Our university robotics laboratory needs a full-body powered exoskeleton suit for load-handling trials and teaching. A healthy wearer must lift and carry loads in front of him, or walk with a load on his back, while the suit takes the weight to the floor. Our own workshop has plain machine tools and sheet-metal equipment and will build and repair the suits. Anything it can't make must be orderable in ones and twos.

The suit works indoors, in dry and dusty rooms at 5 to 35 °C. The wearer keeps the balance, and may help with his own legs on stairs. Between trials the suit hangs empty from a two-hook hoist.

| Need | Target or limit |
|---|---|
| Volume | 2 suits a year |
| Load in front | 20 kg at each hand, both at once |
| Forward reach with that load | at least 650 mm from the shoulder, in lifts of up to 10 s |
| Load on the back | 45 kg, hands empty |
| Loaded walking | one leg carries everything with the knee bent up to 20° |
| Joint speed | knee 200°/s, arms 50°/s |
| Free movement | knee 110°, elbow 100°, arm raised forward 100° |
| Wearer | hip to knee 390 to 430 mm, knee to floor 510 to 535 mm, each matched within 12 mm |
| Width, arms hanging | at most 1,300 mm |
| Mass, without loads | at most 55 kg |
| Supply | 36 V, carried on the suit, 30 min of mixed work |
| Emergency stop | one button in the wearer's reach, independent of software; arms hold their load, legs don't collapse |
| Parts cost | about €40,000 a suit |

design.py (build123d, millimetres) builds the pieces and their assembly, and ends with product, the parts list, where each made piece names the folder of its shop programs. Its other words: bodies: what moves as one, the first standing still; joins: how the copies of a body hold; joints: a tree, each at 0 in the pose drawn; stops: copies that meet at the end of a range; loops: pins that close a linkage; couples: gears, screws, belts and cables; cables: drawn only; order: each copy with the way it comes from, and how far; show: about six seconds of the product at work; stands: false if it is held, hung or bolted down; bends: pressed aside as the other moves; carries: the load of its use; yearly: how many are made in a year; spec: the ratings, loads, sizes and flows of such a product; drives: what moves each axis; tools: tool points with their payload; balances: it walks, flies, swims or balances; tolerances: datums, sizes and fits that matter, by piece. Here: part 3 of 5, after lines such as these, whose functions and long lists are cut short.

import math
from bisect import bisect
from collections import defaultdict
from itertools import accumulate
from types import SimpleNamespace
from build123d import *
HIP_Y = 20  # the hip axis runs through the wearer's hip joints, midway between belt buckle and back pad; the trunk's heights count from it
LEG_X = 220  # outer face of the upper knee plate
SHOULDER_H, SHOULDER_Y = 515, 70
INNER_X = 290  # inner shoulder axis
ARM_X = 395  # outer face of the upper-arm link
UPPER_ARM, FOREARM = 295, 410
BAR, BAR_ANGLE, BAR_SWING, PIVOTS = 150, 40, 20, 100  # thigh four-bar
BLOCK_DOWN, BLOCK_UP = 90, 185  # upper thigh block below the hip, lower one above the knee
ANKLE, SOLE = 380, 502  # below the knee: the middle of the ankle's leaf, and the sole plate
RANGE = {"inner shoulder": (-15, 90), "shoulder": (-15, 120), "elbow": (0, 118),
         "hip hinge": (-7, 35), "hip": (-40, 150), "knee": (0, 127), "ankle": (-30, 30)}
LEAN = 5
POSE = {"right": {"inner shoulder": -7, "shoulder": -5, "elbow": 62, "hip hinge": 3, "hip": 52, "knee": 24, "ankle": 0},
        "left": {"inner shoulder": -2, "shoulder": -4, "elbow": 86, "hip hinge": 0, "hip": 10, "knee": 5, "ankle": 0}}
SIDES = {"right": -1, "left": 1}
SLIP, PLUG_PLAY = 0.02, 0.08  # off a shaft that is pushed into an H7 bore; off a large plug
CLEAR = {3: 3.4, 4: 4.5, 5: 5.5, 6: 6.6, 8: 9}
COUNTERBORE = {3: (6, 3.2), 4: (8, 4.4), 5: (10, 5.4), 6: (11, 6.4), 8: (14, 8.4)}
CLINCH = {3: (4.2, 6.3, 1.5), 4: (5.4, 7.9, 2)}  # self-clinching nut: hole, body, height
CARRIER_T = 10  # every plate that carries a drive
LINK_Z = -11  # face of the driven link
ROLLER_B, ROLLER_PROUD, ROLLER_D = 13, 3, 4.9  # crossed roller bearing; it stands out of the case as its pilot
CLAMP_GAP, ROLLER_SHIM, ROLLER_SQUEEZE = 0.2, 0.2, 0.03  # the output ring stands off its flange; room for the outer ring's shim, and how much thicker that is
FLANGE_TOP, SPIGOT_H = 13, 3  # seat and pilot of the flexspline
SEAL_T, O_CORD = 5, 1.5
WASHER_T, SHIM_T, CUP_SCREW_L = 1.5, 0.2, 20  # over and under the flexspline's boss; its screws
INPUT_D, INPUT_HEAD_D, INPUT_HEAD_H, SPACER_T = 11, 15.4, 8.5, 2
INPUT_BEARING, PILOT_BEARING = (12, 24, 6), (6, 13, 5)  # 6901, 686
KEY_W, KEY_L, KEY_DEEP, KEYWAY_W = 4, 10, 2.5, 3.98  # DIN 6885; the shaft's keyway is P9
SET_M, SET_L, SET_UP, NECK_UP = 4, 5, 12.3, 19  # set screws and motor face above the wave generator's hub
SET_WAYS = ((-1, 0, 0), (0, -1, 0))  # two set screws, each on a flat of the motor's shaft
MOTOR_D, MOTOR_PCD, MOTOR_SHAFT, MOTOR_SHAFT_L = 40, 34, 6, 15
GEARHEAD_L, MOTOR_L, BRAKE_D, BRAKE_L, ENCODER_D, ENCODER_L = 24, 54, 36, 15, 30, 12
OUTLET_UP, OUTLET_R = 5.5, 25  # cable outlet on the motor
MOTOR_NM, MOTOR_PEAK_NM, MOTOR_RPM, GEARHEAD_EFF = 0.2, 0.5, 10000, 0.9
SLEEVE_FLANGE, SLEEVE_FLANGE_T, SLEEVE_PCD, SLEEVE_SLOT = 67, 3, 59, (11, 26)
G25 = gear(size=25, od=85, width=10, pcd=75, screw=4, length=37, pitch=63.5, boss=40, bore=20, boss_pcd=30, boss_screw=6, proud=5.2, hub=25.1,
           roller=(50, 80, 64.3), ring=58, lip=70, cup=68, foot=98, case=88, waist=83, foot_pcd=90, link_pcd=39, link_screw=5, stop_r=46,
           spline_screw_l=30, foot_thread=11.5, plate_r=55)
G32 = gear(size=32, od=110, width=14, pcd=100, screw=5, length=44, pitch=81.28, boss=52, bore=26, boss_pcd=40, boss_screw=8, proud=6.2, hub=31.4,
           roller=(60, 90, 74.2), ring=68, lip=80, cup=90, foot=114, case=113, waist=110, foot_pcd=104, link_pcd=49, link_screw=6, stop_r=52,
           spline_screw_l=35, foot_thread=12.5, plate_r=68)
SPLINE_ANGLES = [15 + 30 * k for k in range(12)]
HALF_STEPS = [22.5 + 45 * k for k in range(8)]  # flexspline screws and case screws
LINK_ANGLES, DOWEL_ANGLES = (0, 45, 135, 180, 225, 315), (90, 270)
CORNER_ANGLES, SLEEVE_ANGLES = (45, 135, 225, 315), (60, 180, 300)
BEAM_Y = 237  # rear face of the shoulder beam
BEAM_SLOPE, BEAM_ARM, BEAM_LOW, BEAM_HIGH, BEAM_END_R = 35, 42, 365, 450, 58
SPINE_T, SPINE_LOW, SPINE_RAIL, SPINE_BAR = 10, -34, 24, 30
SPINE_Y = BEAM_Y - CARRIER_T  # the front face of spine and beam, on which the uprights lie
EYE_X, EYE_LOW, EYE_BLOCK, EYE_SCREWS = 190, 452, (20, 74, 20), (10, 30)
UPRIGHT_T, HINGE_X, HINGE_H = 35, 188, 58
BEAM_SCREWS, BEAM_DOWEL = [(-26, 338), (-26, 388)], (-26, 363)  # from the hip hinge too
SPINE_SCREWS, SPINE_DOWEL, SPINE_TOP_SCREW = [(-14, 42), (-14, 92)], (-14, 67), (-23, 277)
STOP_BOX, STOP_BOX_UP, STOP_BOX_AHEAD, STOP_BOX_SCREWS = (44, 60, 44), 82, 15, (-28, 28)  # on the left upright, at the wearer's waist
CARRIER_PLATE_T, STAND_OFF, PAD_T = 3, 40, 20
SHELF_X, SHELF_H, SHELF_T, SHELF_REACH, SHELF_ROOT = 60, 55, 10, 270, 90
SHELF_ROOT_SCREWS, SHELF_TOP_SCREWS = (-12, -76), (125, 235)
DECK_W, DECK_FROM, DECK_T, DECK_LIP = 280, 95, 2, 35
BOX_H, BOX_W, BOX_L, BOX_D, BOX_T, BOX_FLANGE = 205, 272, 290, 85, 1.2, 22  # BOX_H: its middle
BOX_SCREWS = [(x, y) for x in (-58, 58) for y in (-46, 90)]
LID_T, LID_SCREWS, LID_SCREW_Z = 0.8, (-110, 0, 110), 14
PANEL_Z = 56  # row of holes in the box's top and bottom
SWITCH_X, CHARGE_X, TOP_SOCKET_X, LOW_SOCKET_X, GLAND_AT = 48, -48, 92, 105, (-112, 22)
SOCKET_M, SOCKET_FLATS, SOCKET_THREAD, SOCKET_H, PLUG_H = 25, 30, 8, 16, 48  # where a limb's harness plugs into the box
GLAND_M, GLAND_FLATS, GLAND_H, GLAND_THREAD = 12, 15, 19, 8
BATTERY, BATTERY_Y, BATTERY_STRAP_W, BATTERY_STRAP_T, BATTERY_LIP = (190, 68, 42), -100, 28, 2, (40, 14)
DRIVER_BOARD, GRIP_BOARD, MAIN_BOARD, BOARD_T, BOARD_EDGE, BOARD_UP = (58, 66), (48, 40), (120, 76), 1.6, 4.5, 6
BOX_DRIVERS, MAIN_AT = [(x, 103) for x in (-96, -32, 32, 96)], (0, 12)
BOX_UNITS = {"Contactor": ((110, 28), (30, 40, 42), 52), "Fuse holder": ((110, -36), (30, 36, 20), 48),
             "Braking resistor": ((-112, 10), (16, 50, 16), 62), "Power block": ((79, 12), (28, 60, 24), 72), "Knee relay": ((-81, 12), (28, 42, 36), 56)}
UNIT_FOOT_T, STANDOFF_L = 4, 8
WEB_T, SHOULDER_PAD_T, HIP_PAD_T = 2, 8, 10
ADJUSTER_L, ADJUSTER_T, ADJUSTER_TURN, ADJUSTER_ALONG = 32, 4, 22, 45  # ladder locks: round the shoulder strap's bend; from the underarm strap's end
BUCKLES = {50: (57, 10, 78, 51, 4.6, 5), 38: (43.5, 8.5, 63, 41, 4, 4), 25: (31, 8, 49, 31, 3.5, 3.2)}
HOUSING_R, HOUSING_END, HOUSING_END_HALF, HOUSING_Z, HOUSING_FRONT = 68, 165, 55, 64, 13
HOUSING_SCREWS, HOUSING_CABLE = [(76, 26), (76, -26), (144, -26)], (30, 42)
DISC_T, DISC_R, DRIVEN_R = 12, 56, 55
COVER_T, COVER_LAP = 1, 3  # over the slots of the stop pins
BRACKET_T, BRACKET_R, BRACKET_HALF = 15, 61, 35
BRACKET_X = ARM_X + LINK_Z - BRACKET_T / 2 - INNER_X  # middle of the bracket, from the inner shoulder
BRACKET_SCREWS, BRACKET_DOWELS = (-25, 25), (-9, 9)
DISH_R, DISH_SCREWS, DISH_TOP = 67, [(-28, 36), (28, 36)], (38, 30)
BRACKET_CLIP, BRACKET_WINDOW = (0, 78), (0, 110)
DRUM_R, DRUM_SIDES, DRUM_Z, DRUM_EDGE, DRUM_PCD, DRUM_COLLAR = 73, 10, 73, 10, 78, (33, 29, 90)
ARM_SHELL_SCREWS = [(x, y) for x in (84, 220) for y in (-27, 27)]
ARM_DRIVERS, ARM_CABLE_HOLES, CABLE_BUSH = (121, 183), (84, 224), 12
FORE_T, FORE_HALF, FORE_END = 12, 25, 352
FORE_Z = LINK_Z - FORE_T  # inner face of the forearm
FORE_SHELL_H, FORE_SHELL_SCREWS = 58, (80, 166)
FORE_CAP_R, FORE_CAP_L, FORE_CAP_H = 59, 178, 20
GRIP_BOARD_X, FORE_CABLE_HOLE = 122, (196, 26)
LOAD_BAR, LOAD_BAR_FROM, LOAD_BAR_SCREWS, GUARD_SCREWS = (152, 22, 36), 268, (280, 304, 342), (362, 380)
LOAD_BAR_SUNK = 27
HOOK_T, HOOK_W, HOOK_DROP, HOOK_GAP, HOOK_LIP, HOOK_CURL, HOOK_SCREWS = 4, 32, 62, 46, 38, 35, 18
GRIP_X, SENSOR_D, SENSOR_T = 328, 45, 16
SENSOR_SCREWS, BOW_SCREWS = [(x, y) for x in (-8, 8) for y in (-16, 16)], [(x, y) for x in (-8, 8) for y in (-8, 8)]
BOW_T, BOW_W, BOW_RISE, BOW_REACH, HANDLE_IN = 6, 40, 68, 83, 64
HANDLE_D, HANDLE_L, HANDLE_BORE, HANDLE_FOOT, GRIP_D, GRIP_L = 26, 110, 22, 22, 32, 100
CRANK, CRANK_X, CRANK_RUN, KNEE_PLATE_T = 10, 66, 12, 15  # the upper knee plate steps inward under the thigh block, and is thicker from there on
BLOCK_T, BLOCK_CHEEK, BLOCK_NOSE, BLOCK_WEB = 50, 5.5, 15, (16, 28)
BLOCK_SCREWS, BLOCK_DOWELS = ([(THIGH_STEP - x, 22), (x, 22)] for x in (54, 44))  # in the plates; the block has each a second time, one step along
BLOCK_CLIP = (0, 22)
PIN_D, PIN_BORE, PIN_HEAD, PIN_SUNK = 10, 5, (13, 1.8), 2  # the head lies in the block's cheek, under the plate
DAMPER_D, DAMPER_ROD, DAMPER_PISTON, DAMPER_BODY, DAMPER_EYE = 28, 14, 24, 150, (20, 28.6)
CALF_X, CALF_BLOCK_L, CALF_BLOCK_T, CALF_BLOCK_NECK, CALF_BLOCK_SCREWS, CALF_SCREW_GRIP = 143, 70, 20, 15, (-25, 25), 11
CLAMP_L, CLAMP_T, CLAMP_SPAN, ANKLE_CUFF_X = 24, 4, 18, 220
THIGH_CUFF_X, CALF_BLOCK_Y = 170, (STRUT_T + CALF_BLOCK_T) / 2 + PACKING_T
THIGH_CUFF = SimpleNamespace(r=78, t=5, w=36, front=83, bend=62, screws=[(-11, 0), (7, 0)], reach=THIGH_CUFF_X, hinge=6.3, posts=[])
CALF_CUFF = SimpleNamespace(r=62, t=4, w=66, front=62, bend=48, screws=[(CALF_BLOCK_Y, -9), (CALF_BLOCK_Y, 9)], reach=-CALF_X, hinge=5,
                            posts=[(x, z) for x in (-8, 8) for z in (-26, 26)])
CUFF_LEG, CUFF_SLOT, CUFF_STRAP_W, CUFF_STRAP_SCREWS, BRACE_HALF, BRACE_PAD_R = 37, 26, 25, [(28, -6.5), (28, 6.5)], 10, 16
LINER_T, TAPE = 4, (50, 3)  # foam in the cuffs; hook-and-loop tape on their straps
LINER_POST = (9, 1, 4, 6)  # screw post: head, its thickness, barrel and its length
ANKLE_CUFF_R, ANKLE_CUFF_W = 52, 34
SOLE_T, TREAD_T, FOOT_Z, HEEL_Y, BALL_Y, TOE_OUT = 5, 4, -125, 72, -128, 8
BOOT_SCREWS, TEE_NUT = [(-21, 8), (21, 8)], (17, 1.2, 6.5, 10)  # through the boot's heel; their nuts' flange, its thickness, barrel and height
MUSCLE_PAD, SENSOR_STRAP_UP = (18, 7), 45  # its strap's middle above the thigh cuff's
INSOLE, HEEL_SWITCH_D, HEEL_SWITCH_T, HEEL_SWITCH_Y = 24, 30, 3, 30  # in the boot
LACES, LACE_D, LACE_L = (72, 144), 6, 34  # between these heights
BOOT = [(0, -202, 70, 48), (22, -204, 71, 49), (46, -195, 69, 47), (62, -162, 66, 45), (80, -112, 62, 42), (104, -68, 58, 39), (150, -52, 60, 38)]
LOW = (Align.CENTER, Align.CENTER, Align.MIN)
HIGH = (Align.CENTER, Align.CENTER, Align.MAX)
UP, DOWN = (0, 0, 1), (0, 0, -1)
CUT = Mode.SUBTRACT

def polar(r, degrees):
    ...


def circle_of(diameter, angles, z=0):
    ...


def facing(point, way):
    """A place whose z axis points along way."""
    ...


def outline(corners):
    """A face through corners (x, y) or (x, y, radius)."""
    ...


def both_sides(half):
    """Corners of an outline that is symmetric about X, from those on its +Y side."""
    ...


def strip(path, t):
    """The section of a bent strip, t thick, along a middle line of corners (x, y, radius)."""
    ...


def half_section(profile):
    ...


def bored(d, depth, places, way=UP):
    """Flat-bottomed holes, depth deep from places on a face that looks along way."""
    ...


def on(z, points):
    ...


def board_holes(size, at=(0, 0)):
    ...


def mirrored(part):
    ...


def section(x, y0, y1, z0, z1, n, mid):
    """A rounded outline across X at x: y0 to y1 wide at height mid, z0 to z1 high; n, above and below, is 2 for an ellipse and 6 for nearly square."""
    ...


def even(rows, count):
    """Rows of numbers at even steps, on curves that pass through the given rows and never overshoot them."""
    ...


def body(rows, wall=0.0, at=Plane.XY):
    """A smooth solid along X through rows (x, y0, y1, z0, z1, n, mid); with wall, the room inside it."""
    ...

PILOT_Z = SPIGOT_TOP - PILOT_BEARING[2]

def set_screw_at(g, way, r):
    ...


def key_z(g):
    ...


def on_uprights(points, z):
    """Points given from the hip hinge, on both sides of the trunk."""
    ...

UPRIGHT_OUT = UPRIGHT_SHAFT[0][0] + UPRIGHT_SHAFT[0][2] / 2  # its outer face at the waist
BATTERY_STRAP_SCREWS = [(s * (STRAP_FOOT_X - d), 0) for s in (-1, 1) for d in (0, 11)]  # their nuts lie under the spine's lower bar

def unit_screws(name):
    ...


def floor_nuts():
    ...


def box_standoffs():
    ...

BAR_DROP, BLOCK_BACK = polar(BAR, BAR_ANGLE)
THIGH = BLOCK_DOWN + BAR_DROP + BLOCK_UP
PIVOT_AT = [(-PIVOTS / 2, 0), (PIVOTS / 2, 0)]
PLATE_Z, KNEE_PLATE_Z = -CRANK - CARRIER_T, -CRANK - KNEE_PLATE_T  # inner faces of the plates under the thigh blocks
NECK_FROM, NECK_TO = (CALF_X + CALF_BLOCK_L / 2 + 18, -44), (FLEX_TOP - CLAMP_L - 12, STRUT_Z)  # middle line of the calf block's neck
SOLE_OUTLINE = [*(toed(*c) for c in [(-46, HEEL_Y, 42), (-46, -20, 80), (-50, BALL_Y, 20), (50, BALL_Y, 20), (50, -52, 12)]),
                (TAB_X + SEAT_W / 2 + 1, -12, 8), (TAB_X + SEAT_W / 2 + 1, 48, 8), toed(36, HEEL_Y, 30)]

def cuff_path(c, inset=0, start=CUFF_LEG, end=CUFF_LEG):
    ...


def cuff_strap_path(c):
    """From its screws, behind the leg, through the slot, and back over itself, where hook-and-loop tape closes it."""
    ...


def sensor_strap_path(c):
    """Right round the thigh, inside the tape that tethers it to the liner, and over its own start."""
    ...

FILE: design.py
def liner_screws(c, depth=0):
    """On the cuff's front face, or so deep behind it."""
    return [(c.t + c.r + x, depth - c.front - c.t / 2, z) for x, z in c.posts]


def cuff(c):
    """A U of rolled plate round the front of the leg, with the brace's inner upright, which runs along Z to the knee.
    The knee's peak torque gives it 300 MPa at most, of the 500 that it bears."""
    leg = 2 * c.r + c.t
    with BuildPart() as frame:
        extrude(strip(cuff_path(c), c.t), c.w / 2, both=True)
        with BuildSketch(Plane.YZ.offset(leg)):
            with Locations((0, c.reach / 2)):
                Rectangle(2 * BRACE_HALF, abs(c.reach))
            with Locations((0, c.reach)):
                Circle(BRACE_PAD_R)
        extrude(amount=c.t)
        with BuildSketch(Plane.YZ.offset(leg)):  # the strap's slot
            with Locations((CUFF_SLOT - 2.5, 0)):
                RectangleRounded(5, CUFF_STRAP_W + 2, 1)
        extrude(amount=c.t, mode=CUT)
        bored(CLEAR[5], c.t, [(c.t, *p) for p in c.screws], (1, 0, 0))
        bored(4, c.t, [(c.t, *p) for p in CUFF_STRAP_SCREWS], (1, 0, 0))
        bored(c.hinge, c.t, [(leg + c.t, 0, c.reach)], (1, 0, 0))
        if c.posts:
            bored(LINER_POST[2] + 0.3, c.t, liner_screws(c), (0, -1, 0))
    return frame.part


def make_thigh_cuff_left():
    return cuff(THIGH_CUFF)


def make_calf_cuff_left():
    return cuff(CALF_CUFF)


def make_thigh_cuff_right():
    return mirrored(make_thigh_cuff_left())


def make_calf_cuff_right():
    return mirrored(make_calf_cuff_left())


# name: middle line, thickness, width
CUFF_BANDS = {f"{name} {kind}": sizes for name, c in (("Thigh", THIGH_CUFF), ("Calf", CALF_CUFF)) for kind, sizes in (
    ("strap", (cuff_strap_path(c), WEB_T, CUFF_STRAP_W)), ("liner", (cuff_path(c, (c.t + LINER_T) / 2, c.screws[0][0] - 6, CUFF_SLOT - 8), LINER_T, c.w)))}
CUFF_BANDS["Sensor strap"] = (sensor_strap_path(THIGH_CUFF), WEB_T, CUFF_STRAP_W)


def cuff_band(name):
    path, t, width = CUFF_BANDS[name]
    with BuildPart() as band:
        extrude(strip(path, t), width / 2, both=True)
        if name in ("Thigh strap", "Calf strap"):
            bored(CLEAR[4], t, [(path[0][0] + t / 2, *p) for p in CUFF_STRAP_SCREWS], (1, 0, 0))
        if name == "Calf liner":
            bored(LINER_POST[2] + 0.3, t, liner_screws(CALF_CUFF, CALF_CUFF.t), (0, -1, 0))
    return band.part


def make_thigh_strap():
    return cuff_band("Thigh strap")


def make_calf_strap():
    return cuff_band("Calf strap")


def make_sensor_strap():
    """Holds the muscle sensor on the thigh, clear of the cuff through which the drive pushes"""
    return cuff_band("Sensor strap")


def make_thigh_liner():
    return cuff_band("Thigh liner")


def make_calf_liner():
    return cuff_band("Calf liner")


NECK_SLANT = math.degrees(math.atan2(NECK_FROM[1] - NECK_TO[1], NECK_TO[0] - NECK_FROM[0]))
ANKLE_CUFF_Z = NECK_FROM[1] - (ANKLE_CUFF_X - NECK_FROM[0]) * math.tan(math.radians(NECK_SLANT))


def make_ankle_cuff():
    """A half band round the front of the shin, bonded on the calf block's neck, which lies in the fork at the origin. X is inward."""
    r, t, wide = ANKLE_CUFF_R, 3, CALF_BLOCK_NECK
    near = wide / 2 + t / 2 + 0.1
    with BuildPart() as band:
        extrude(strip([(near, CALF_BLOCK_T / 2 + t), (near, -CALF_BLOCK_Y - r - 4, r - 8), (near + 2 * r, -CALF_BLOCK_Y - r - 4, r - 8), (near + 2 * r, -CALF_BLOCK_Y)], t), ANKLE_CUFF_W / 2, both=True)
        with Locations((0.5, 0, 0)):
            Box(wide + 1, CALF_BLOCK_T + 2 * t, ANKLE_CUFF_W)
        Box(wide + 0.2, CALF_BLOCK_T + 0.2, ANKLE_CUFF_W, mode=CUT)
    return band.part


# ---------------------------------------------------------------- bought parts, to their catalogue sizes
CAP_HEAD = {3: (5.5, 2.5), 4: (7, 3), 5: (8.5, 4), 6: (10, 5), 8: (13, 6)}  # head, key
BUTTON_HEAD = {3: (5.7, 1.65, 2), 4: (7.6, 2.2, 2.5), 5: (9.5, 2.75, 3), 8: (14, 4.4, 5)}  # head, height, key
SHAFT_CLIPS = {10: (1, 9.6, 3.3, 1.8), 11: (1, 10.5, 3.3, 1.8), 14: (1, 13.4, 3.5, 2.1), 25: (1.2, 23.9, 4.4, 3)}  # thickness, groove, lug, back
PANEL_NUTS = {"Panel nut M25": (25, 1.5, 30, 4), "Panel nut M16": (16, 1, 19, 2.5), "Panel nut M12": (12, 1, 14, 2), "Gland nut": (12, 1.5, 15, 3)}  # thread, pitch, across flats, thickness


def turned(profile):
    with BuildPart() as part:
        revolve(half_section(profile), Axis.Z)
    return part.part


def ring(bore, outside, low, high):
    return turned([(bore, low), (outside, low), (outside, high), (bore, high)])


def socket_screw(m, length, head, top, key):
    with BuildPart() as screw:
        revolve(half_section([(0, -length), (m, -length, 0.1 * m), (m, 0), *head, (0, top)]), Axis.Z)
        with BuildSketch(Plane.XY.offset(top)):
            RegularPolygon(key / 2, 6, major_radius=False)
        extrude(amount=-0.55 * (top or m), mode=CUT)
    return screw.part


def make_cap_screw(m, length):
    d, key = CAP_HEAD[m]
    return socket_screw(m, length, [(d, 0), (d, m, 0.08 * m)], m, key)


def make_button_screw(m, length):
    d, h, key = BUTTON_HEAD[m]
    return socket_screw(m, length, [(d, 0), (d, 0.15 * h), (0.88 * d, 0.5 * h), (0.5 * d, h)], h, key)


def make_set_screw():
    return socket_screw(SET_M, SET_L, [], 0, 2)


def make_shoulder_screw():
    return socket_screw(5, 8, [(6, 0), (6, 7), (10, 7), (10, 11.5, 0.4)], 11.5, 3)


def make_dowel(d, length):
    return turned([(0, 0), (d, 0, 0.1 * d), (d, length, 0.1 * d), (0, length)])


def make_ball_bearing(sizes, inner):
    bore, outside, width = sizes
    split = bore + 0.32 * (outside - bore)
    return ring(bore, split, 0, width) if inner else turned([(split + 0.6, 0), (outside, 0, 0.3), (outside, width, 0.3), (split + 0.6, width)])


def make_roller_ring(g, inner):
    (bore, outside, p), h, c = g.roller, ROLLER_D * 0.707, ROLLER_B / 2
    if inner:
        return turned([(bore, 0, 0.65), (p - 0.5, 0), (p - 0.5, c - h), (p, c - h), (p + 2 * h, c), (p, c + h), (p - 0.5, c + h), (p - 0.5, ROLLER_B), (bore, ROLLER_B, 0.65)])
    return turned([(p + 0.5, 0), (outside, 0, 0.65), (outside, ROLLER_B, 0.65), (p + 0.5, ROLLER_B), (p + 0.5, c + h), (p + 0.5 + 2 * h, c), (p + 0.5, c - h)])


def make_bearing_shim(g):
    return ring(g.lip, g.roller[1] - 0.2, 0, ROLLER_SHIM + ROLLER_SQUEEZE)


def make_circular_spline(g):
    with BuildPart() as spline:
        revolve(half_section([(1.002 * g.pitch, 0), (g.od, 0, 0.01 * g.od), (g.od, g.width, 0.01 * g.od), (1.002 * g.pitch, g.width)]), Axis.Z)
        bored(CLEAR[g.screw], g.width, circle_of(g.pcd, SPLINE_ANGLES, g.width))
    return spline.part


def make_flexspline(g):
    d, t, low = 0.993 * g.pitch, 0.012 * g.pitch, FLANGE_TOP - g.seat
    with BuildPart() as cup:
        revolve(half_section([(g.bore, low), (g.boss, low), (g.boss, low + t / 2), (d - 8 * t, low + t / 2), (d - t, low + 4 * t), (d - t, -t), (d, 0), (d, g.width), (d - 3 * t, g.width),
                              (d - 3 * t, low + 4.5 * t), (d - 9 * t, low + 1.5 * t), (g.boss, low + 1.5 * t), (g.boss, low + 7 * t), (g.bore, low + 7 * t)]), Axis.Z)
        bored(CLEAR[g.boss_screw], 8 * t, circle_of(g.boss_pcd, HALF_STEPS, low), DOWN)  # the catalogue's eight M6 or M8
    return cup.part


def make_wave_generator(g):
    top, balls, gap = g.width - 0.3, 0.82 * g.pitch, 0.056 * g.pitch
    with BuildPart() as plug:
        revolve(half_section([(INPUT_D, 0), (0.95 * g.pitch, 0), (0.95 * g.pitch, top), (balls + gap, top), (balls + gap, top / 2), (balls - gap, top / 2), (balls - gap, top),
                              (g.hub, top), (g.hub, g.width + g.proud), (INPUT_D, g.width + g.proud)]), Axis.Z)
        with Locations((0, INPUT_D / 2, 0)):
            Box(KEY_W, 3.6, g.length, align=LOW, mode=CUT)
    return plug.part


def make_lip_seal(g):
    return turned([(g.lip, 0, 0.3), (g.lip, SEAL_T, 0.3), (g.lip - 3, SEAL_T), (g.lip - 3, 1.5), (g.ring + 3, 1.5), (g.ring + 2, 4), (g.ring - 0.3, 3.2), (g.ring + 1.5, 0)])


def make_o_ring(g):
    with BuildPart() as o_ring:
        Torus((g.od - O_CORD * 0.8) / 2, O_CORD / 2)
    return o_ring.part


def make_key():
    with BuildPart() as key:
        with BuildSketch():
            SlotOverall(KEY_L, KEY_W)
        extrude(amount=KEY_W)
    return key.part


def make_shaft_circlip(d):
    t, groove, lug, back = SHAFT_CLIPS[d]
    with BuildPart() as clip:
        with BuildSketch():
            with Locations((0, 0.2 * back)):
                Circle(groove / 2 + 0.8 * back)
            with Locations((0, -groove / 4)):
                Rectangle(0.45 * d + 4, groove, align=(Align.CENTER, Align.MAX))
            Circle(groove / 2 + lug, mode=Mode.INTERSECT)
            Circle(groove / 2, mode=CUT)
            Rectangle(0.2 * d + 0.4, d + 2 * lug, align=(Align.CENTER, Align.MAX), mode=CUT)
        extrude(amount=t)
    return clip.part

def make_bore_circlip():
    with BuildPart() as clip:
        with BuildSketch():
            Circle(12.6)
            with Locations((0, -0.5)):
                Circle(10.5, mode=CUT)
            with Locations((0, -10.2)):
                Rectangle(12, 4)
            Circle(12.6, mode=Mode.INTERSECT)
            Rectangle(5.2, 25, align=(Align.CENTER, Align.MAX), mode=CUT)
        extrude(amount=1.2)
    return clip.part


def make_bush(bore, length):
    return turned([(bore, 1, 0.3), (bore, 1 - length), (bore + 2, 1 - length, 0.3), (bore + 2, 0), (bore + 8, 0), (bore + 8, 1)])


def make_gear_motor():
    """Planetary head and brushless motor; z = 0 is the mounting face."""
    end = GEARHEAD_L + MOTOR_L
    with BuildPart() as motor:
        revolve(half_section([(MOTOR_SHAFT + 0.1, -2), (INPUT_BEARING[1] - SLIP, -2, 0.3), (INPUT_BEARING[1] - SLIP, 0), (MOTOR_D, 0, 0.5), (MOTOR_D, GEARHEAD_L, 0.5), (MOTOR_D - 2, GEARHEAD_L),
                              (MOTOR_D - 2, GEARHEAD_L + 1), (MOTOR_D, GEARHEAD_L + 1, 0.5), (MOTOR_D, end, 1), (0, end), (0, 20), (MOTOR_SHAFT + 0.1, 20)]), Axis.Z)
        with Locations((OUTLET_R, 0, OUTLET_UP)):
            Box(7, 8, 8, align=(Align.MAX, Align.CENTER, Align.CENTER))
        bored(3, 7, circle_of(MOTOR_PCD, CORNER_ANGLES), DOWN)
    return motor.part


def make_motor_shaft():
    with BuildPart() as shaft:
        revolve(half_section([(0, -MOTOR_SHAFT_L), (MOTOR_SHAFT - 0.01, -MOTOR_SHAFT_L, 0.4), (MOTOR_SHAFT - 0.01, 19.9), (0, 19.9)]), Axis.Z)
        with Locations([Rot(0, 0, math.degrees(math.atan2(y, x))) * Pos(MOTOR_SHAFT / 2, 0, -3) for x, y, _ in SET_WAYS]):
            Box(1, MOTOR_SHAFT, MOTOR_SHAFT_L, align=HIGH, mode=CUT)
    return shaft.part


def make_can(d, length):
    return turned([(0, 0), (d, 0), (d, length, 1), (0, length)])


def damper_length(angle):
    return math.dist(polar(BAR, angle), (-PIVOTS, 0))


DAMPER_L = damper_length(BAR_ANGLE)
DAMPER_STROKE = DAMPER_L - damper_length(BAR_ANGLE + BAR_SWING)


def damper_half(profile, eye_z):
    with BuildPart() as half:
        revolve(half_section(profile), Axis.Z)
        with Locations(facing((0, 0, eye_z), (0, 1, 0))):
            Cylinder(DAMPER_EYE[0] / 2, DAMPER_EYE[1])
            Cylinder(PIN_D / 2 + 0.02, DAMPER_EYE[1], mode=CUT)
    return half.part


def make_damper_tube():
    gland = DAMPER_BODY - 14
    return damper_half([(0, 0), (DAMPER_ROD, 0), (DAMPER_ROD, 14), (DAMPER_D, 14, 3), (DAMPER_D, DAMPER_BODY, 1.5), (DAMPER_ROD + 0.1, DAMPER_BODY), (DAMPER_ROD + 0.1, gland),
                        (DAMPER_PISTON + 0.1, gland), (DAMPER_PISTON + 0.1, 60), (0, 60)], 0)


def make_damper_rod():
    """Drawn right out, with its piston against the gland."""
    collar, gland = DAMPER_BODY + DAMPER_STROKE + 0.05, DAMPER_BODY - 14.05
    return damper_half([(0, gland - 20), (DAMPER_PISTON, gland - 20), (DAMPER_PISTON, gland), (DAMPER_ROD, gland), (DAMPER_ROD, collar), (20, collar), (20, collar + 8),
                        (DAMPER_ROD, collar + 11), (DAMPER_ROD, DAMPER_L), (0, DAMPER_L)], DAMPER_L)


def make_force_sensor():
    with BuildPart() as sensor:
        revolve(half_section([(0, 0), (SENSOR_D, 0, 0.5), (SENSOR_D, SENSOR_T - 4, 1), (SENSOR_D - 12, SENSOR_T - 4), (SENSOR_D - 12, SENSOR_T, 0.5), (0, SENSOR_T)]), Axis.Z)
        bored(4, 8, on(0, SENSOR_SCREWS), DOWN)
        bored(4, 8, on(SENSOR_T, BOW_SCREWS))
    return sensor.part


def make_rubber_grip():
    return turned([(HANDLE_D - 0.4, 0), (GRIP_D, 0, 1.5), (GRIP_D, GRIP_L, 1.5), (HANDLE_D - 0.4, GRIP_L)])


def make_enabling_switch():
    with BuildPart() as switch:
        revolve(Rot(0, 0, -22) * half_section([(GRIP_D + 0.1, 0), (GRIP_D + 7, 0, 1), (GRIP_D + 7, 60, 1), (GRIP_D + 0.1, 60)]), Axis.Z, 44)
    return switch.part


def make_eye_bolt():
    with BuildPart() as bolt:
        revolve(half_section([(0, -13), (6, -13, 0.6), (6, 0), (20, 0), (20, 2.7), (4.5, 6), (0, 6)]), Axis.Z)
        with Locations(Location((0, 0, 18), (90, 0, 0))):
            Torus(14, 4)
    return bolt.part


def make_buckle(strap_width, plug):
    """Half of a side-release buckle, centred on the origin; the strap runs along x."""
    w, h, length, socket, slot, bar = BUCKLES[strap_width]
    joint, end, way = socket - length / 2, length / 2, 1 if plug else -1
    root = end - bar - slot
    with BuildPart() as half:
        extrude(Plane.XZ * outline(both_sides([(joint + way * 0.05, h / 2), (way * (root - 4), h / 2), (way * root, 1.2), (way * end, 1.2)])), w / 2, both=True)
        with Locations((way * (root + slot / 2), 0, 0)):
            Box(slot, strap_width + 1, h, mode=CUT)
        if plug:  # prongs
            with Locations([(joint + 1, s * (w / 2 - 5), 0) for s in (-1, 1)]):
                Box(0.5 * socket, 5, h - 4, align=(Align.MAX, Align.CENTER, Align.CENTER))
        else:  # their pocket, and the bays where fingers reach them
            with Locations((joint, 0, 0)):
                Box(0.52 * socket, w - 4.8, h - 3.8, align=(Align.MAX, Align.CENTER, Align.CENTER), mode=CUT)
            with Locations([(joint - 0.35 * socket, s * (w / 2 + 2), 0) for s in (-1, 1)]):
                Cylinder(0.19 * socket, h, mode=CUT)
    return half.part


def make_adjuster(strap_width):
    """A ladder lock; the strap runs along x."""
    w, _, _, _, slot, bar = BUCKLES[strap_width]
    with BuildPart() as adjuster:
        with BuildSketch():
            RectangleRounded(ADJUSTER_L, w, 5)
            with GridLocations(slot + bar + 2, 0, 2, 1):
                RectangleRounded(slot + 2, strap_width + 1, 1, mode=CUT)
        extrude(amount=ADJUSTER_T)
    return adjuster.part


def make_boot():
    upright = Plane((0, 0, 0), x_dir=UP, z_dir=(-1, 0, 0))
    with BuildPart() as boot:
        add(body([(h, toe, heel, -half, half, (2.7, 2.7), 0) for h, toe, heel, half in BOOT], at=upright))
        with Locations([facing((0, toe + 1.5, h), (1, 0, 0)) for h, toe, _, _ in even(BOOT, 32) if LACES[0] < h < LACES[1]][::2]):
            Cylinder(LACE_D / 2, LACE_L)
        h, toe, heel, half = BOOT[1]  # the welt's seam
        outer, inner = (upright * section(h, toe - d, heel + d, -half - d, half + d, (2.7, 2.7), 0) for d in (5, -1.5))
        extrude(Face(outer, [inner]), 1, both=True, mode=CUT)
        add(body([(h, toe, heel, -half, half, (2.5, 2.5), 0) for h, toe, heel, half in ((INSOLE, -120, 64, 42), (60, -95, 62, 41), (104, -62, 56, 38), (152, -52, 60, 38))], 4, upright), mode=CUT)
        bored(TEE_NUT[2] - 0.3, INSOLE + 1, on(INSOLE + 1, BOOT_SCREWS))  # drilled on fitting, tight for the tee nuts
        bored(TEE_NUT[0] + 1, TEE_NUT[1] + 1, on(INSOLE + 1, BOOT_SCREWS))
    return boot.part


def make_tee_nut():
    flange, t, barrel, height = TEE_NUT
    return turned([(5, t - height), (barrel, t - height), (barrel, 0), (flange, 0), (flange, t), (5, t)])


def make_screw_post():
    head, t, barrel, length = LINER_POST
    return turned([(0, t), (0, 0), (3, 0), (3, -length), (barrel, -length), (barrel, 0), (head, 0), (head, t, 0.4)])


def make_battery():
    with BuildPart() as pack:
        Box(*BATTERY, align=LOW)
        fillet(pack.edges(), 4)
    return pack.part


def make_box_unit(name):
    """A unit with a foot at each end."""
    _, size, apart = BOX_UNITS[name]
    with BuildPart() as unit:
        Box(*size, align=LOW)
        fillet(unit.edges().filter_by(Axis.Y).group_by(Axis.Z)[-1], 2)
        Box(min(size[0], 16), apart + 9, UNIT_FOOT_T, align=LOW)
        bored(CLEAR[3], UNIT_FOOT_T, [(0, s * apart / 2, UNIT_FOOT_T) for s in (-1, 1)])
    return unit.part


STOP_BUTTON = facing((0, -STOP_BOX_AHEAD - STOP_BOX[1] / 2, STOP_BOX[2] / 2), (0, -1, 0))


def make_stop_button_body():
    """A small box with a foot at each end; the button looks along -y."""
    with BuildPart() as station:
        with Locations((0, -STOP_BOX_AHEAD, 0)):
            Box(*STOP_BOX, align=LOW)
        fillet(station.edges().filter_by(Axis.Y), 4)
        Box(2 * STOP_BOX_SCREWS[1] + 10, 16, UNIT_FOOT_T, align=LOW)
        add(STOP_BUTTON * turned([(0, 0), (29.5, 0), (29.5, 11, 1), (18.3, 11), (18.3, 5), (0, 5)]))
        bored(CLEAR[4], UNIT_FOOT_T, [(x, 0, UNIT_FOOT_T) for x in STOP_BOX_SCREWS])
    return station.part


def make_stop_button_head():
    return turned([(0, 10.2), (18, 10.2), (18, 20), (40, 20, 1.5), (40, 30), (34, 36), (20, 39), (0, 39)])


def hexagon(flats, low, high, bore=0):
    with BuildSketch(Plane.XY.offset(low)) as plan:
        RegularPolygon(flats / 2, 6, major_radius=False)
        if bore:
            Circle(bore / 2, mode=CUT)
    return plan.sketch, high - low


def make_nut(d, flats, t):
    with BuildPart() as nut:
        extrude(*hexagon(flats, 0, t, d))
    return nut.part


def make_panel_nut(name):
    d, _, flats, t = PANEL_NUTS[name]
    return make_nut(d, flats, t)


def make_harness_spacer():
    with BuildPart() as spacer:
        extrude(*hexagon(8, 0, STAND_OFF))
        Cylinder(2.5, 8, align=HIGH)
        bored(5, 12, [(0, 0, STAND_OFF)])
    return spacer.part


def make_main_switch():
    with BuildPart() as switch:
        Box(29, 19, 20, align=HIGH)
        Cylinder(6, 12, align=LOW)
        with Locations(Location((0, 0, 10), (0, -8, 0))):
            Cone(2, 3, 19.5, align=LOW)
        with Locations([(x, y, -20) for x in (-9.5, 0) for y in (-5.25, 5.25)]):
            Box(0.8, 6.3, 8, align=HIGH)
    return switch.part


def make_charge_socket():
    return turned([(0, -12), (10, -12), (10, -7.5), (16, -7.5), (16, -2.5), (19, -2.5), (19, 0), (16, 0), (16, 11.5, 0.4), (13.2, 11.5), (13.2, 1), (0, 1)])


def make_charge_cap():
    return turned([(16, 0), (19, 0), (19, 8.5, 1), (0, 8.5), (0, 6.5), (16, 6.5)])


def make_cable_gland():
    with BuildPart() as gland:
        revolve(half_section([(4, -GLAND_THREAD), (GLAND_M, -GLAND_THREAD, 0.7), (GLAND_M, 0), (GLAND_FLATS - 1, 0), (GLAND_FLATS - 1, GLAND_H, 3), (4, GLAND_H)]), Axis.Z)
        for low, high in ((0, 4), (6, 14)):  # body and dome nut
            extrude(*hexagon(GLAND_FLATS, low, high, GLAND_M))
    return gland.part


def make_harness_socket():
    with BuildPart() as socket:
        revolve(half_section([(0, -SOCKET_THREAD), (SOCKET_M, -SOCKET_THREAD, 0.7), (SOCKET_M, 0), (SOCKET_M - 1, 0), (SOCKET_M - 1, SOCKET_H, 0.7), (0, SOCKET_H)]), Axis.Z)
        extrude(*hexagon(SOCKET_FLATS, 0, 4))
    return socket.part


def make_harness_plug():
    return turned([(SOCKET_M - 1, 5), (31, 5, 1), (31, 22, 1), (26, 22), (26, 36), (24, 38), (24, PLUG_H, 2), (17, PLUG_H), (17, PLUG_H - 10), (0, PLUG_H - 10), (0, SOCKET_H), (SOCKET_M - 1, SOCKET_H)])


def make_clinch_nut(m):
    hole, d, h = CLINCH[m]
    return turned([(m, -0.9), (hole, -0.9), (hole, 0), (d, 0), (d, h), (m, h)])


def make_pad(*size):
    with BuildPart() as pad:
        Box(*size, align=LOW)
    return pad.part


CLIP_D, CLIP_T, CLIP_OFF = 10, 1.2, 13


def make_p_clip():
    """The cable runs along y, beside the screw."""
    r = CLIP_D / 2 + CLIP_T
    with BuildPart() as clip:
        with BuildSketch(Plane.XZ):
            with Locations((-CLIP_OFF, r)):
                Circle(r)
            with Locations((-CLIP_OFF, 0)):
                Rectangle(CLIP_OFF + 5, 2 * CLIP_T, align=(Align.MIN, Align.MIN))
            with Locations((-CLIP_OFF, r)):
                Circle(CLIP_D / 2, mode=CUT)
        extrude(amount=5, both=True)
        bored(4.4, 2 * CLIP_T, [(0, 0, 2 * CLIP_T)])
    return clip.part


# ---------------------------------------------------------------- where every copy sits, what it moves with, and how it goes in
PLACES, BODIES, JOINS = defaultdict(list), defaultdict(list), []
JOINTS, LOOPS, COUPLES, STOPS, DRIVES, TOOLS = [], [], [], [], [], []
FLIP, HALF_TURN = Rot(180, 0, 0), Rot(0, 0, 180)


def spot(frame, *point):
    return [round(v, 3) for v in (frame * Pos(point or (0, 0, 0))).position]


def toward(frame, way):
    return [round(v, 5) for v in (frame * Pos(way)).position - frame.position]


def side_frame(s):
    """X down and Z outward."""
    return Plane((0, 0, 0), x_dir=DOWN, z_dir=(s, 0, 0)).location


def plate(frame, s, low, t):
    """A plate between low and low + t; on the right side it is turned over."""
    return frame * Pos(0, 0, low) if s > 0 else frame * Pos(0, 0, low + t) * FLIP


def turned_round(frame, s):
    return frame if s > 0 else frame * HALF_TURN


def sided(s, points):
    """Points given for the left side."""
    return [(p[0], s * p[1], p[2], *[(w[0], s * w[1], w[2]) for w in p[3:]]) for p in points]


def at(frame, points, way=UP):
    return [frame * facing(p, way) for p in points]


def note(body_name, name, *places):
    first = len(PLACES[name])
    PLACES[name] += places
    names = [f"{name}-{k + 1}" for k in range(first, len(PLACES[name]))]
    BODIES[body_name] += names
    return names


class Bench:
    """Steps of assembly. Copies move with self.body, and come in along their own z unless a way in their own frame is given."""

    def __init__(self, body_name):
        self.body, self.steps = body_name, []

    def step(self, names, frame, way=UP, travel=80):
        self.steps.append({"put": names, "from": toward(frame, way), "travel": travel})

    def put(self, name, *places, way=UP, travel=80, join=None):
        names = note(self.body, name, *places)
        self.step(names, places[0], way, travel)
        JOINS.extend([copy, *join] for copy in names if join)
        return names[0] if len(names) == 1 else names

    def screws(self, kind, m, length, frame, points, way=UP):
        return self.put(f"{kind} screw M{m}x{length}", *at(frame, points, way), travel=length + 15)

    def bearing(self, name, place, outer_body, inner_body, way=UP):
        rings = note(outer_body, f"{name} outer ring", place) + note(inner_body, f"{name} inner ring", place)
        self.step(rings, place, way)
        return rings

    def add(self, other, name, frame, way=UP, travel=150):
        self.steps.append({"group": name, "steps": other.steps})
        self.step([f"@{name}"], frame, way, travel)


def hinge(name, on_body, moves, frame, way, **words):
    JOINTS.append({"name": name, "type": "hinge", "on": on_body, "moves": moves, "at": spot(frame), "axis": toward(frame, way), **words})


def limb_joint(side, name, on_body, moves, frame, way, **words):
    hinge(f"{side} {name}", on_body, moves, frame, way, range=[a - POSE[side][name] for a in RANGE[name]], **words)


def shell_on(bench, name, frame, points, z, way=UP):
    """A printed shell, with heat-set inserts in its bosses."""
    aside = Bench(bench.body)
    shell = aside.put(name, frame)
    aside.put("Insert M4", *at(frame, on(z, points), DOWN), travel=20, join=(shell, "press"))
    bench.add(aside, shell.lower(), frame, way)
    return shell


def clip_on(bench, place):
    bench.put("Cable clip", place, travel=20)
    bench.screws("Button", 4, 12, place, [(0, 0, 2 * CLIP_T)])


def board_on(bench, name, frame, size):
    holes = board_holes(size)
    bench.put("Board spacer", *at(frame, on(0, holes)), travel=20)
    bench.put(name, frame * Pos(0, 0, BOARD_UP))
    bench.screws("Button", 3, 16, frame, on(BOARD_UP + BOARD_T, holes))


# gear, ratio, rated and peak torque of the gear, its efficiency, ratio of the planetary head, brake
ARM_DRIVE, SHOULDER_DRIVE, KNEE_DRIVE = (G25, 160, 87, 229, 0.72, 6, True), (G32, 160, 178, 484, 0.72, 6, True), (G25, 50, 51, 127, 0.75, 5.2, False)


def fit_drive(bench, joint, kind, carrier, case_frame, driven, out_frame, sense, stop=0):
    """Builds a drive aside and screws it to its carrier plate. sense: 1 if the output turns about +Z as the joint's angle grows."""
    g, ratio, rated, peak, efficiency, first_stage, braked = kind
    rotor, d, o = f"{joint} rotor", case_frame, out_frame
    gears = Bench(driven)
    flange = gears.put(f"Output flange {g.size}", o)
    gears.put("Dowel 6x24", *at(o, circle_of(g.link_pcd, DOWEL_ANGLES, 4), DOWN), travel=30, join=(flange, "press"))
    roller = gears.bearing(f"Crossed roller {g.roller[0]}", d * Pos(0, 0, -ROLLER_PROUD), carrier, driven, DOWN)
    gears.put(f"Output ring {g.size}", o, way=DOWN)
    pilot = gears.bearing("Pilot bearing", d * Pos(0, 0, PILOT_Z), driven, rotor)
    gears.body = carrier
    case = gears.put(f"Case {g.size}", d)
    gears.body = driven
    gears.put(f"Friction shim {g.size}", o * Pos(0, 0, FLANGE_TOP - SHIM_T))  # the screws alone hold the worst pose; the shim is their margin at the drive's peak
    cup = gears.put(f"Flexspline {g.size}x{ratio}", o * Pos(0, 0, g.seat))
    gears.put(f"Cup washer {g.size}", o * Pos(0, 0, g.boss_top))
    gears.screws("Cap", g.boss_screw, CUP_SCREW_L, o, circle_of(g.boss_pcd, HALF_STEPS, g.boss_top + WASHER_T))
    gears.body = carrier
    gears.put(f"Circular spline {g.size}x{ratio}", d * Pos(0, 0, g.seat))

    head = Bench(carrier)
    adapter = head.put(f"Motor adapter {g.size}", d)
    head.steps.append({"put": note(carrier, f"O-ring {g.size}", d * Pos(0, 0, g.top + 3)), "in_place": "opened"})
    seat = g.hub_top + SPACER_T
    fast = head.bearing("Input bearing", d * Pos(0, 0, seat), carrier, rotor)
    head.put("Bore circlip 24", d * Pos(0, 0, seat + INPUT_BEARING[2]), travel=30)
    head.body = rotor
    shaft = head.put(f"Input shaft {g.size}", d)
    head.put("Input spacer", d * Pos(0, 0, g.hub_top), way=DOWN)
    motor = note(carrier, "Braked gear motor" if braked else "Gear motor", d * Pos(0, 0, g.face)) + note(rotor, "Braked motor shaft" if braked else "Motor shaft", d * Pos(0, 0, g.face))
    end = g.face + GEARHEAD_L + MOTOR_L
    rear = note(carrier, "Brake", d * Pos(0, 0, end)) + note(carrier, "Brake encoder", d * Pos(0, 0, end + BRAKE_L)) if braked else note(carrier, "Encoder", d * Pos(0, 0, end))
    head.step(motor + rear, d)
    for way in SET_WAYS:
        head.put(f"Set screw M{SET_M}x{SET_L}", d * facing(set_screw_at(g, way, MOTOR_SHAFT / 2 - 0.5 + SET_L), way), travel=30)
    head.body = carrier
    head.screws("Cap", 3, 20, d, circle_of(MOTOR_PCD, CORNER_ANGLES, g.hub_top + 0.5 + COUNTERBORE[3][1]), DOWN)
    head.body = rotor
    key = head.put("Key", d * Plane((0, INPUT_D / 2 - KEY_DEEP, key_z(g) - 1), x_dir=UP, z_dir=(0, 1, 0)).location)
    head.steps[-1] = {"put": [key], "path": [toward(d, (0, 5, 0)), toward(d, (0, 0, -50))]}
    plug = head.put(f"Wave generator {g.size}x{ratio}", d * Pos(0, 0, g.seat), way=DOWN)
    head.put("Shaft circlip 11", d * Pos(0, 0, g.seat - 1), way=DOWN, travel=40)
    gears.add(head, f"{joint} motor", d)
    gears.screws("Cap", g.screw, g.spline_screw_l, d, circle_of(g.pcd, SPLINE_ANGLES, g.deck))
    gears.put("Motor sleeve", d * Pos(0, 0, g.deck), travel=140)
    gears.screws("Button", 3, 8, d, circle_of(SLEEVE_PCD, SLEEVE_ANGLES, g.deck + SLEEVE_FLANGE_T))
    # The crossed roller's rings are clamped: the outer one by the case's screws, through a shim that is picked for it, the inner one by the link's.
    # Only the pilot bearing's outer ring and the key are tight, and the shaft's tip slides in that bearing. The other rings are push fits against a shoulder
    JOINS.extend([[roller[0], case, "press"], [roller[1], flange, "press"], [pilot[0], flange, "press"],
                  [fast[0], adapter, "press"], [fast[1], shaft, "press"], [key, shaft, "press"]])

    bench.body, holder = carrier, bench.holder
    pin = bench.put("Stop pin", d * facing((*polar(g.stop_r, stop), -0.5), DOWN), travel=30, join=(holder, "press"))
    bench.put(f"Bearing shim {g.roller[1]}", d * Pos(0, 0, -ROLLER_PROUD - ROLLER_SHIM), travel=20)
    bench.add(gears, f"{joint} drive", d)
    bench.screws("Cap", g.screw, 16, d, circle_of(g.foot_pcd, HALF_STEPS, COUNTERBORE[g.screw][1] - CARRIER_T), DOWN)
    bench.put(f"Lip seal {g.ring}", d * Pos(0, 0, 1 - CARRIER_T), way=DOWN, travel=30, join=(holder, "press"))
    hinge(rotor, carrier, rotor, d, (0, 0, sense))
    COUPLES.append({"follows": rotor, "drive": joint, "ratio": -ratio, "between": [plug, cup], "unit": True})
    gain = first_stage * GEARHEAD_EFF * ratio * efficiency
    DRIVES.append({"joint": joint, "by": motor, "rated": int(min(rated, MOTOR_NM * gain)), "peak": int(min(peak, MOTOR_PEAK_NM * gain)),
                   "speed": int(6 * MOTOR_RPM / first_stage / ratio), "brake": braked})
    return pin


def link_screws(bench, g, frame, t):
    bench.screws("Cap", g.link_screw, 5 * g.link_screw + 5, frame, circle_of(g.link_pcd, LINK_ANGLES, LINK_Z - t), DOWN)


def limb_frames(side, trunk):
    s, a, f = SIDES[side], POSE[side], SimpleNamespace()
    swung = trunk * Pos(s * INNER_X, 0, SHOULDER_H) * Rot(0, -s * a["inner shoulder"], 0)
    f.inner = trunk * back(BEAM_Y) * Pos(-s * INNER_X, SHOULDER_H) * Rot(0, 0, 90 - s * (90 + BEAM_SLOPE))
    f.disc = swung * Plane((0, BEAM_Y, 0), x_dir=(s, 0, 0), z_dir=(0, 1, 0)).location
    f.bracket = swung * Pos(s * (ARM_X - INNER_X), SHOULDER_Y, 0) * side_frame(s)
    f.upper = f.bracket * Rot(0, 0, -s * a["shoulder"])
    f.drivers = [f.upper * Pos(ARM_DRIVERS[0], 0) * HALF_TURN, f.upper * Pos(ARM_DRIVERS[1], 0)]
    f.elbow = f.upper * Pos(UPPER_ARM, 0) * HALF_TURN
    f.fore = f.upper * Pos(UPPER_ARM, 0) * Rot(0, 0, -s * a["elbow"])
    f.upright = trunk * Plane((s * HINGE_X, SPINE_Y - UPRIGHT_T / 2, HINGE_H), x_dir=(s, 0, 0), z_dir=(0, -s, 0)).location
    f.hip = trunk * Pos(s * HINGE_X, 0, HINGE_H) * Rot(0, -s * a["hip hinge"], 0) * Pos(s * (LEG_X - HINGE_X), HIP_Y, -HINGE_H) * side_frame(s)
    f.thigh = f.hip * Rot(0, 0, -s * a["hip"])
    f.block = f.thigh * Pos(BLOCK_DOWN, s * BLOCK_BACK)
    f.knee = f.thigh * Pos(THIGH, 0) * HALF_TURN
    f.cuff = f.knee * Pos(THIGH_CUFF_X, 0, KNEE_PLATE_Z) * HALF_TURN * side_frame(1)
    f.shank = f.knee * HALF_TURN * Rot(0, 0, s * a["knee"])
    f.sole = f.shank * Plane((SOLE, 0, FOOT_Z), x_dir=UP, z_dir=(-1, 0, 0)).location
    f.boot = f.sole * Rot(0, 0, s * TOE_OUT)
    return f


def back(y):
    """X to the wearer's right, Y up and Z to the back."""
    return Plane((0, y, 0), x_dir=(-1, 0, 0), z_dir=(0, 1, 0)).location


LEANED = Pos(0, HIP_Y, 0) * Rot(LEAN, 0, 0) * Pos(0, -HIP_Y, 0)
STANCE = limb_frames("left", LEANED).sole
HIP_Z = -min(spot(STANCE, x, y, -SOLE_T - TREAD_T)[2] for x, y, _ in SOLE_OUTLINE)
TRUNK = Pos(0, 0, HIP_Z) * LEANED
FRAMES = {side: limb_frames(side, TRUNK) for side in SIDES}
BOX = TRUNK * back(SPINE_Y + SPINE_T) * Pos(0, BOX_H)
STATION = FRAMES["left"].upright * facing((UPRIGHT_OUT, STOP_BOX_UP, 0), (1, 0, 0)) * HALF_TURN
SHELF = TRUNK * Plane((0, SPINE_Y + SPINE_T, SHELF_H), x_dir=(0, 1, 0), z_dir=(1, 0, 0)).location


def build_frame(bench):
    spine, beam, aside = TRUNK * back(SPINE_Y + SPINE_T), TRUNK * back(BEAM_Y), Bench("trunk")
    plate_copy = bench.put("Spine plate", spine * Pos(0, 0, -SPINE_T))
    bench.put("Dowel 6x20", *at(spine, on_uprights([SPINE_DOWEL], 0), DOWN), travel=30, join=(plate_copy, "press"))
    for side, s in SIDES.items():
        frame, post = FRAMES[side].upright, Bench("trunk")
        upright = post.put("Upright", frame * Pos(0, 0, -UPRIGHT_T / 2))
        for way in (UP, DOWN):
            post.put("Hinge bush", frame * facing((0, 0, way[2] * UPRIGHT_T / 2), way), travel=20, join=(upright, "press"))
        bench.add(post, f"{side} upright", frame, (0, 0, s))
    front = -SPINE_T - UPRIGHT_T
    bench.screws("Cap", 8, 45, spine, on_uprights(SPINE_SCREWS, front), DOWN)
    bench.screws("Cap", 6, 45, spine, on_uprights([SPINE_TOP_SCREW], front), DOWN)
    beam_copy = aside.put("Shoulder beam", beam)
    aside.put("Dowel 6x20", *at(beam, on_uprights([BEAM_DOWEL], 0), DOWN), travel=30, join=(beam_copy, "press"))
    bench.add(aside, "beam", beam)
    bench.screws("Cap", 8, 45, beam, on_uprights(BEAM_SCREWS, front), DOWN)
    for s in SIDES.values():
        block = beam * Pos(-s * EYE_X, EYE_LOW)
        bench.put("Eye block", block)
        bench.screws("Cap", 5, 20, block, [(0, y, EYE_BLOCK[2] - 8) for y in EYE_SCREWS])
        bench.put("Shelf bracket", SHELF * Pos(0, 0, s * SHELF_X - SHELF_T / 2), way=(1, 0, 0))
        bench.screws("Cap", 6, 25, SHELF, [(-SPINE_T, y, s * SHELF_X) for y in SHELF_ROOT_SCREWS], (-1, 0, 0))
    bench.step(note("trunk", "Stop button body", STATION) + note("trunk", "Stop button head", STATION * STOP_BUTTON), STATION)
    bench.screws("Cap", 4, 12, STATION, [(x, 0, UNIT_FOOT_T) for x in STOP_BOX_SCREWS])


def build_box(bench):
    box, floor = Bench("trunk"), BOX * Pos(0, 0, BOX_T)
    tray = box.put("Box tray", BOX)
    box.put("Standoff", *at(BOX, on(0, box_standoffs())), way=DOWN, travel=20, join=(tray, "press"))
    box.put("Clinch nut M3", *at(BOX, on(0, floor_nuts()), DOWN), travel=10, join=(tray, "press"))
    sockets, behind = [], Pos(0, 0, -BOX_T) * FLIP
    for s, x in ((1, TOP_SOCKET_X), (-1, LOW_SOCKET_X)):
        box.put("Clinch nut M3", *at(BOX, [(s * (BOX_W / 2 - BOX_T), y, LID_SCREW_Z) for y in LID_SCREWS], (-s, 0, 0)), travel=10, join=(tray, "press"))
        sockets.append(at(BOX, [(k * x, s * BOX_L / 2, PANEL_Z) for k in (-1, 1)], (0, s, 0)))
        box.put("Harness socket", *sockets[-1], travel=20)
        box.put("Panel nut M25", *(place * behind for place in sockets[-1]), travel=15)
    gland = BOX * facing((GLAND_AT[0], -BOX_L / 2, GLAND_AT[1]), (0, -1, 0))
    box.put("Cable gland", gland, travel=20)
    box.put("Gland nut", gland * behind, travel=15)
    bench.add(box, "box", BOX)
    bench.screws("Button", 5, 10, floor, on(0, BOX_SCREWS))
    for name, size, centres in (("Driver board", DRIVER_BOARD, BOX_DRIVERS), ("Main board", MAIN_BOARD, [MAIN_AT])):
        bench.put(name, *at(BOX, on(STANDOFF_L, centres)), travel=100)
        bench.screws("Button", 3, 6, BOX, on(STANDOFF_L + BOARD_T, [p for centre in centres for p in board_holes(size, centre)]))
    for name, (centre, _, _) in BOX_UNITS.items():
        bench.put(name, floor * Pos(centre), travel=100)
        bench.screws("Button", 3, 8, floor, on(UNIT_FOOT_T, unit_screws(name)))
    cell = floor * Pos(0, BATTERY_Y)
    pack = bench.put("Battery", cell, travel=100)
    bench.put("Battery pad", cell * Pos(0, 0, BATTERY[2]), travel=60, join=(pack, "glue"))
    bench.put("Battery strap", cell * Rot(90, 0, 0), way=(0, 1, 0), travel=100)
    bench.screws("Button", 3, 6, cell, on(BATTERY_STRAP_T, BATTERY_STRAP_SCREWS))
    switch, socket = at(BOX, [(x, BOX_L / 2, PANEL_Z) for x in (SWITCH_X, CHARGE_X)], (0, 1, 0))
    inside = Pos(0, 0, -BOX_T)
    bench.put("Main switch", switch * inside, way=DOWN, travel=35)
    bench.put("Panel nut M12", switch, travel=35)
    bench.put("Charge socket", socket * inside, way=DOWN, travel=20)
    bench.put("Panel nut M16", socket, travel=20)
    bench.put("Charge cap", socket * inside * Pos(0, 0, 5), travel=20)
    for pair in sockets:
        bench.put("Harness plug", *pair, travel=20)
    bench.put("Box lid", BOX * Rot(90, 0, 0), way=(0, 1, 0), travel=100)
    for s in (-1, 1):
        bench.screws("Button", 3, 5, BOX, [(s * (BOX_W / 2 + LID_T), y, LID_SCREW_Z) for y in LID_SCREWS], (s, 0, 0))
    bench.put("Shelf deck", SHELF, way=(1, 0, 0))
    bench.screws("Button", 5, 12, SHELF, [(x, DECK_T, s * SHELF_X) for x in SHELF_TOP_SCREWS for s in (-1, 1)], (0, 1, 0))


def build_inner_shoulder(bench, side):
    s, f, bracket = SIDES[side], FRAMES[side], f"{side} shoulder bracket"
    bench.holder = "Shoulder beam-1"
    fit_drive(bench, f"{side} inner shoulder", ARM_DRIVE, "trunk", f.inner, bracket, f.disc, -s, s * 90)
    limb_joint(side, "inner shoulder", "trunk", bracket, f.disc, (0, 0, -s))
    shell_on(bench, f"Shoulder housing {side}", f.inner, [(x, s * y) for x, y in HOUSING_SCREWS], 0)
    bench.put(f"Housing front {side}", f.inner * Pos(0, 0, -CARRIER_T), way=DOWN)
    bench.screws("Button", 4, 30, f.inner, [(x, s * y, -CARRIER_T - HOUSING_FRONT) for x, y in HOUSING_SCREWS], DOWN)
    bench.put("Lifting eye", TRUNK * Pos(s * EYE_X, BEAM_Y + EYE_BLOCK[2] / 2, EYE_LOW + EYE_BLOCK[1]), travel=30)
    aside = Bench(bracket)
    arm = aside.put("Shoulder bracket", plate(f.bracket, s, LINK_Z - BRACKET_T, BRACKET_T))
    aside.put("Dowel 6x24", *at(f.disc, [(BRACKET_X, y, LINK_Z - DISC_T - 11.5) for y in BRACKET_DOWELS]), travel=30, join=(arm, "press"))
    disc = aside.put("Shoulder disc", plate(f.disc, s, LINK_Z - DISC_T, DISC_T), way=(0, 0, s))
    aside.screws("Cap", 8, 25, f.disc, [(BRACKET_X, y, LINK_Z) for y in BRACKET_SCREWS])
    bench.add(aside, bracket, f.disc, DOWN)
    bench.body = bracket
    link_screws(bench, G25, f.disc, DISC_T)
    bench.put("Slot cover", plate(f.disc, s, LINK_Z - DISC_T - COVER_T, COVER_T), way=(0, 0, -s), travel=20, join=(disc, "glue"))

def build_arm(bench, side):
    s, f = SIDES[side], FRAMES[side]
    bracket, upper, fore = f"{side} shoulder bracket", f"{side} upper arm", f"{side} forearm"
    arm = Bench(upper)
    arm.holder = arm.put("Upper-arm link", f.upper)
    fit_drive(arm, f"{side} shoulder", SHOULDER_DRIVE, upper, f.upper, bracket, f.bracket, s)
    fit_drive(arm, f"{side} elbow", ARM_DRIVE, upper, f.elbow, fore, f.fore, -s)
    limb_joint(side, "shoulder", bracket, upper, f.upper, (0, 0, -s))
    limb_joint(side, "elbow", upper, fore, f.fore, (0, 0, -s))
    arm.put("Cable bush", *at(f.upper, [(x, 0, 0) for x in ARM_CABLE_HOLES]), travel=20, join=(arm.holder, "press"))
    arm.put("Board shield", *f.drivers, travel=20, join=(arm.holder, "glue"))
    for board in f.drivers:
        board_on(arm, "Driver board", board, DRIVER_BOARD)
    arm.put("Shoulder drum", f.upper, travel=200)
    arm.screws("Button", 4, 18, f.upper, circle_of(DRUM_PCD, CORNER_ANGLES, DRUM_Z))
    shell_on(arm, "Upper-arm shell", f.upper, ARM_SHELL_SCREWS, 0)
    arm.screws("Cap", 4, 12, f.upper, on(COUNTERBORE[4][1] - CARRIER_T, ARM_SHELL_SCREWS), DOWN)
    bench.add(arm, upper, f.upper)
    bench.body = bracket
    link_screws(bench, G32, f.bracket, BRACKET_T)
    dish = turned_round(f.bracket, s) * Pos(0, 0, LINK_Z) * FLIP
    bench.put("Bracket dish", dish, travel=50)
    bench.screws("Cap", 4, 16, dish, [(x, -y, BRACKET_T + 6) for x, y in DISH_SCREWS])
    clip_on(bench, f.bracket * Pos(BRACKET_CLIP[0], s * BRACKET_CLIP[1], LINK_Z - BRACKET_T) * Rot(0, 0, -s * 90) * FLIP)

    hand, outer = Bench(fore), f.fore * Pos(0, 0, LINK_Z)
    hand.put("Forearm link", plate(f.fore, s, FORE_Z, FORE_T))
    hand.put("Load bar", outer)
    hand.put("Hand guard", outer * Rot(-90, 0, 0), way=(0, 1, 0))
    hand.screws("Cap", 6, 20, outer, [(x, 0, LOAD_BAR[2] - LOAD_BAR_SUNK) for x in LOAD_BAR_SCREWS + GUARD_SCREWS])
    hook = plate(outer * Pos(LOAD_BAR_FROM + LOAD_BAR[0], 0, LOAD_BAR[2] / 2), s, 0, 0)
    hand.put("Load hook", hook, way=(1, 0, 0))
    hand.screws("Cap", 5, 16, hook, [(HOOK_T, 0, k * HOOK_SCREWS / 2) for k in (-1, 1)], (1, 0, 0))
    TOOLS.append({"on": f"Load hook-{len(PLACES['Load hook'])}", "at": spot(hook, HOOK_T / 2 + HOOK_GAP / 2, HOOK_DROP - HOOK_T / 2, 0), "payload_kg": 20})
    grip, bow = Bench(fore), f.fore * Pos(GRIP_X, 0, FORE_Z - SENSOR_T) * side_frame(s)
    grip.put("Force sensor", f.fore * Pos(GRIP_X, 0, FORE_Z) * FLIP)
    grip.put("Grip bow", bow, way=(1, 0, 0))
    grip.screws("Button", 4, 12, bow, [(BOW_T, y, z) for z, y in BOW_SCREWS], (1, 0, 0))
    handle = bow * Plane((HANDLE_IN, BOW_T - BOW_RISE - BOW_T / 2, 0), x_dir=(0, 0, s), z_dir=(0, 1, 0)).location
    core = grip.put("Handle", handle, travel=40)
    grip.screws("Button", 8, 20, handle, [(0, 0, -BOW_T)], DOWN)
    rubber = grip.put("Rubber grip", handle * Pos(0, 0, 5), travel=120, join=(core, "press"))
    grip.put("Enabling switch", handle * Pos(0, 0, 25), way=(1, 0, 0), travel=30, join=(rubber, "glue"))
    hand.add(grip, f"{side} grip", f.fore, DOWN)
    hand.screws("Cap", 4, 18, outer, [(GRIP_X + x, y, 0) for x, y in SENSOR_SCREWS])
    board_on(hand, "Grip board", outer * Pos(GRIP_BOARD_X, 0), GRIP_BOARD)
    bench.add(hand, fore, f.fore, DOWN, 60)
    bench.body, screws = fore, [(x, 0) for x in FORE_SHELL_SCREWS]
    link_screws(bench, G25, f.fore, FORE_T)
    shell_on(bench, "Forearm shell", outer, screws, 0)
    bench.put("Elbow cap", outer * FLIP, travel=40)
    bench.screws("Button", 4, 25, outer * FLIP, on(FORE_CAP_H, screws))


def thigh_block_on(bench, frame, s, bars_frame):
    """It takes the ends of bars and damper in its fork."""
    bench.step(note(bench.body, "Thigh block", turned_round(frame, s) * Pos(0, 0, -CRANK)), bars_frame, (1, 0, 0))
    clip_on(bench, turned_round(frame, s) * Pos(*BLOCK_CLIP, BLOCK_T - CRANK) * Rot(0, 0, 90))


def pivot_pins(bench, frame):
    bench.put("Pivot pin", *at(frame, on(PIN_SUNK - CRANK, PIVOT_AT)), way=DOWN, travel=70)
    bench.put("Shaft circlip 10", *at(frame, on(BLOCK_T - CRANK + 0.1, PIVOT_AT)), travel=15)


def plate_on_block(bench, aside, name, frame, s, t, length):
    """A plate, t thick, with all that it carries: from the wearer's side, on its two dowels."""
    aside.put("Dowel 6x16", *at(frame, sided(s, on(PLATE_Z, BLOCK_DOWELS))), travel=20, join=(aside.holder, "press"))
    bench.add(aside, name, frame, DOWN, 240)
    bench.screws("Cap", 6, length, frame, sided(s, on(COUNTERBORE[6][1] - CRANK - t, BLOCK_SCREWS)), DOWN)


def thigh_band(side):
    """The frame of the thigh cuff's bands, and the sensor strap's place along its Z."""
    return plate(FRAMES[side].cuff, SIDES[side], 0, 0), -SIDES[side] * SENSOR_STRAP_UP
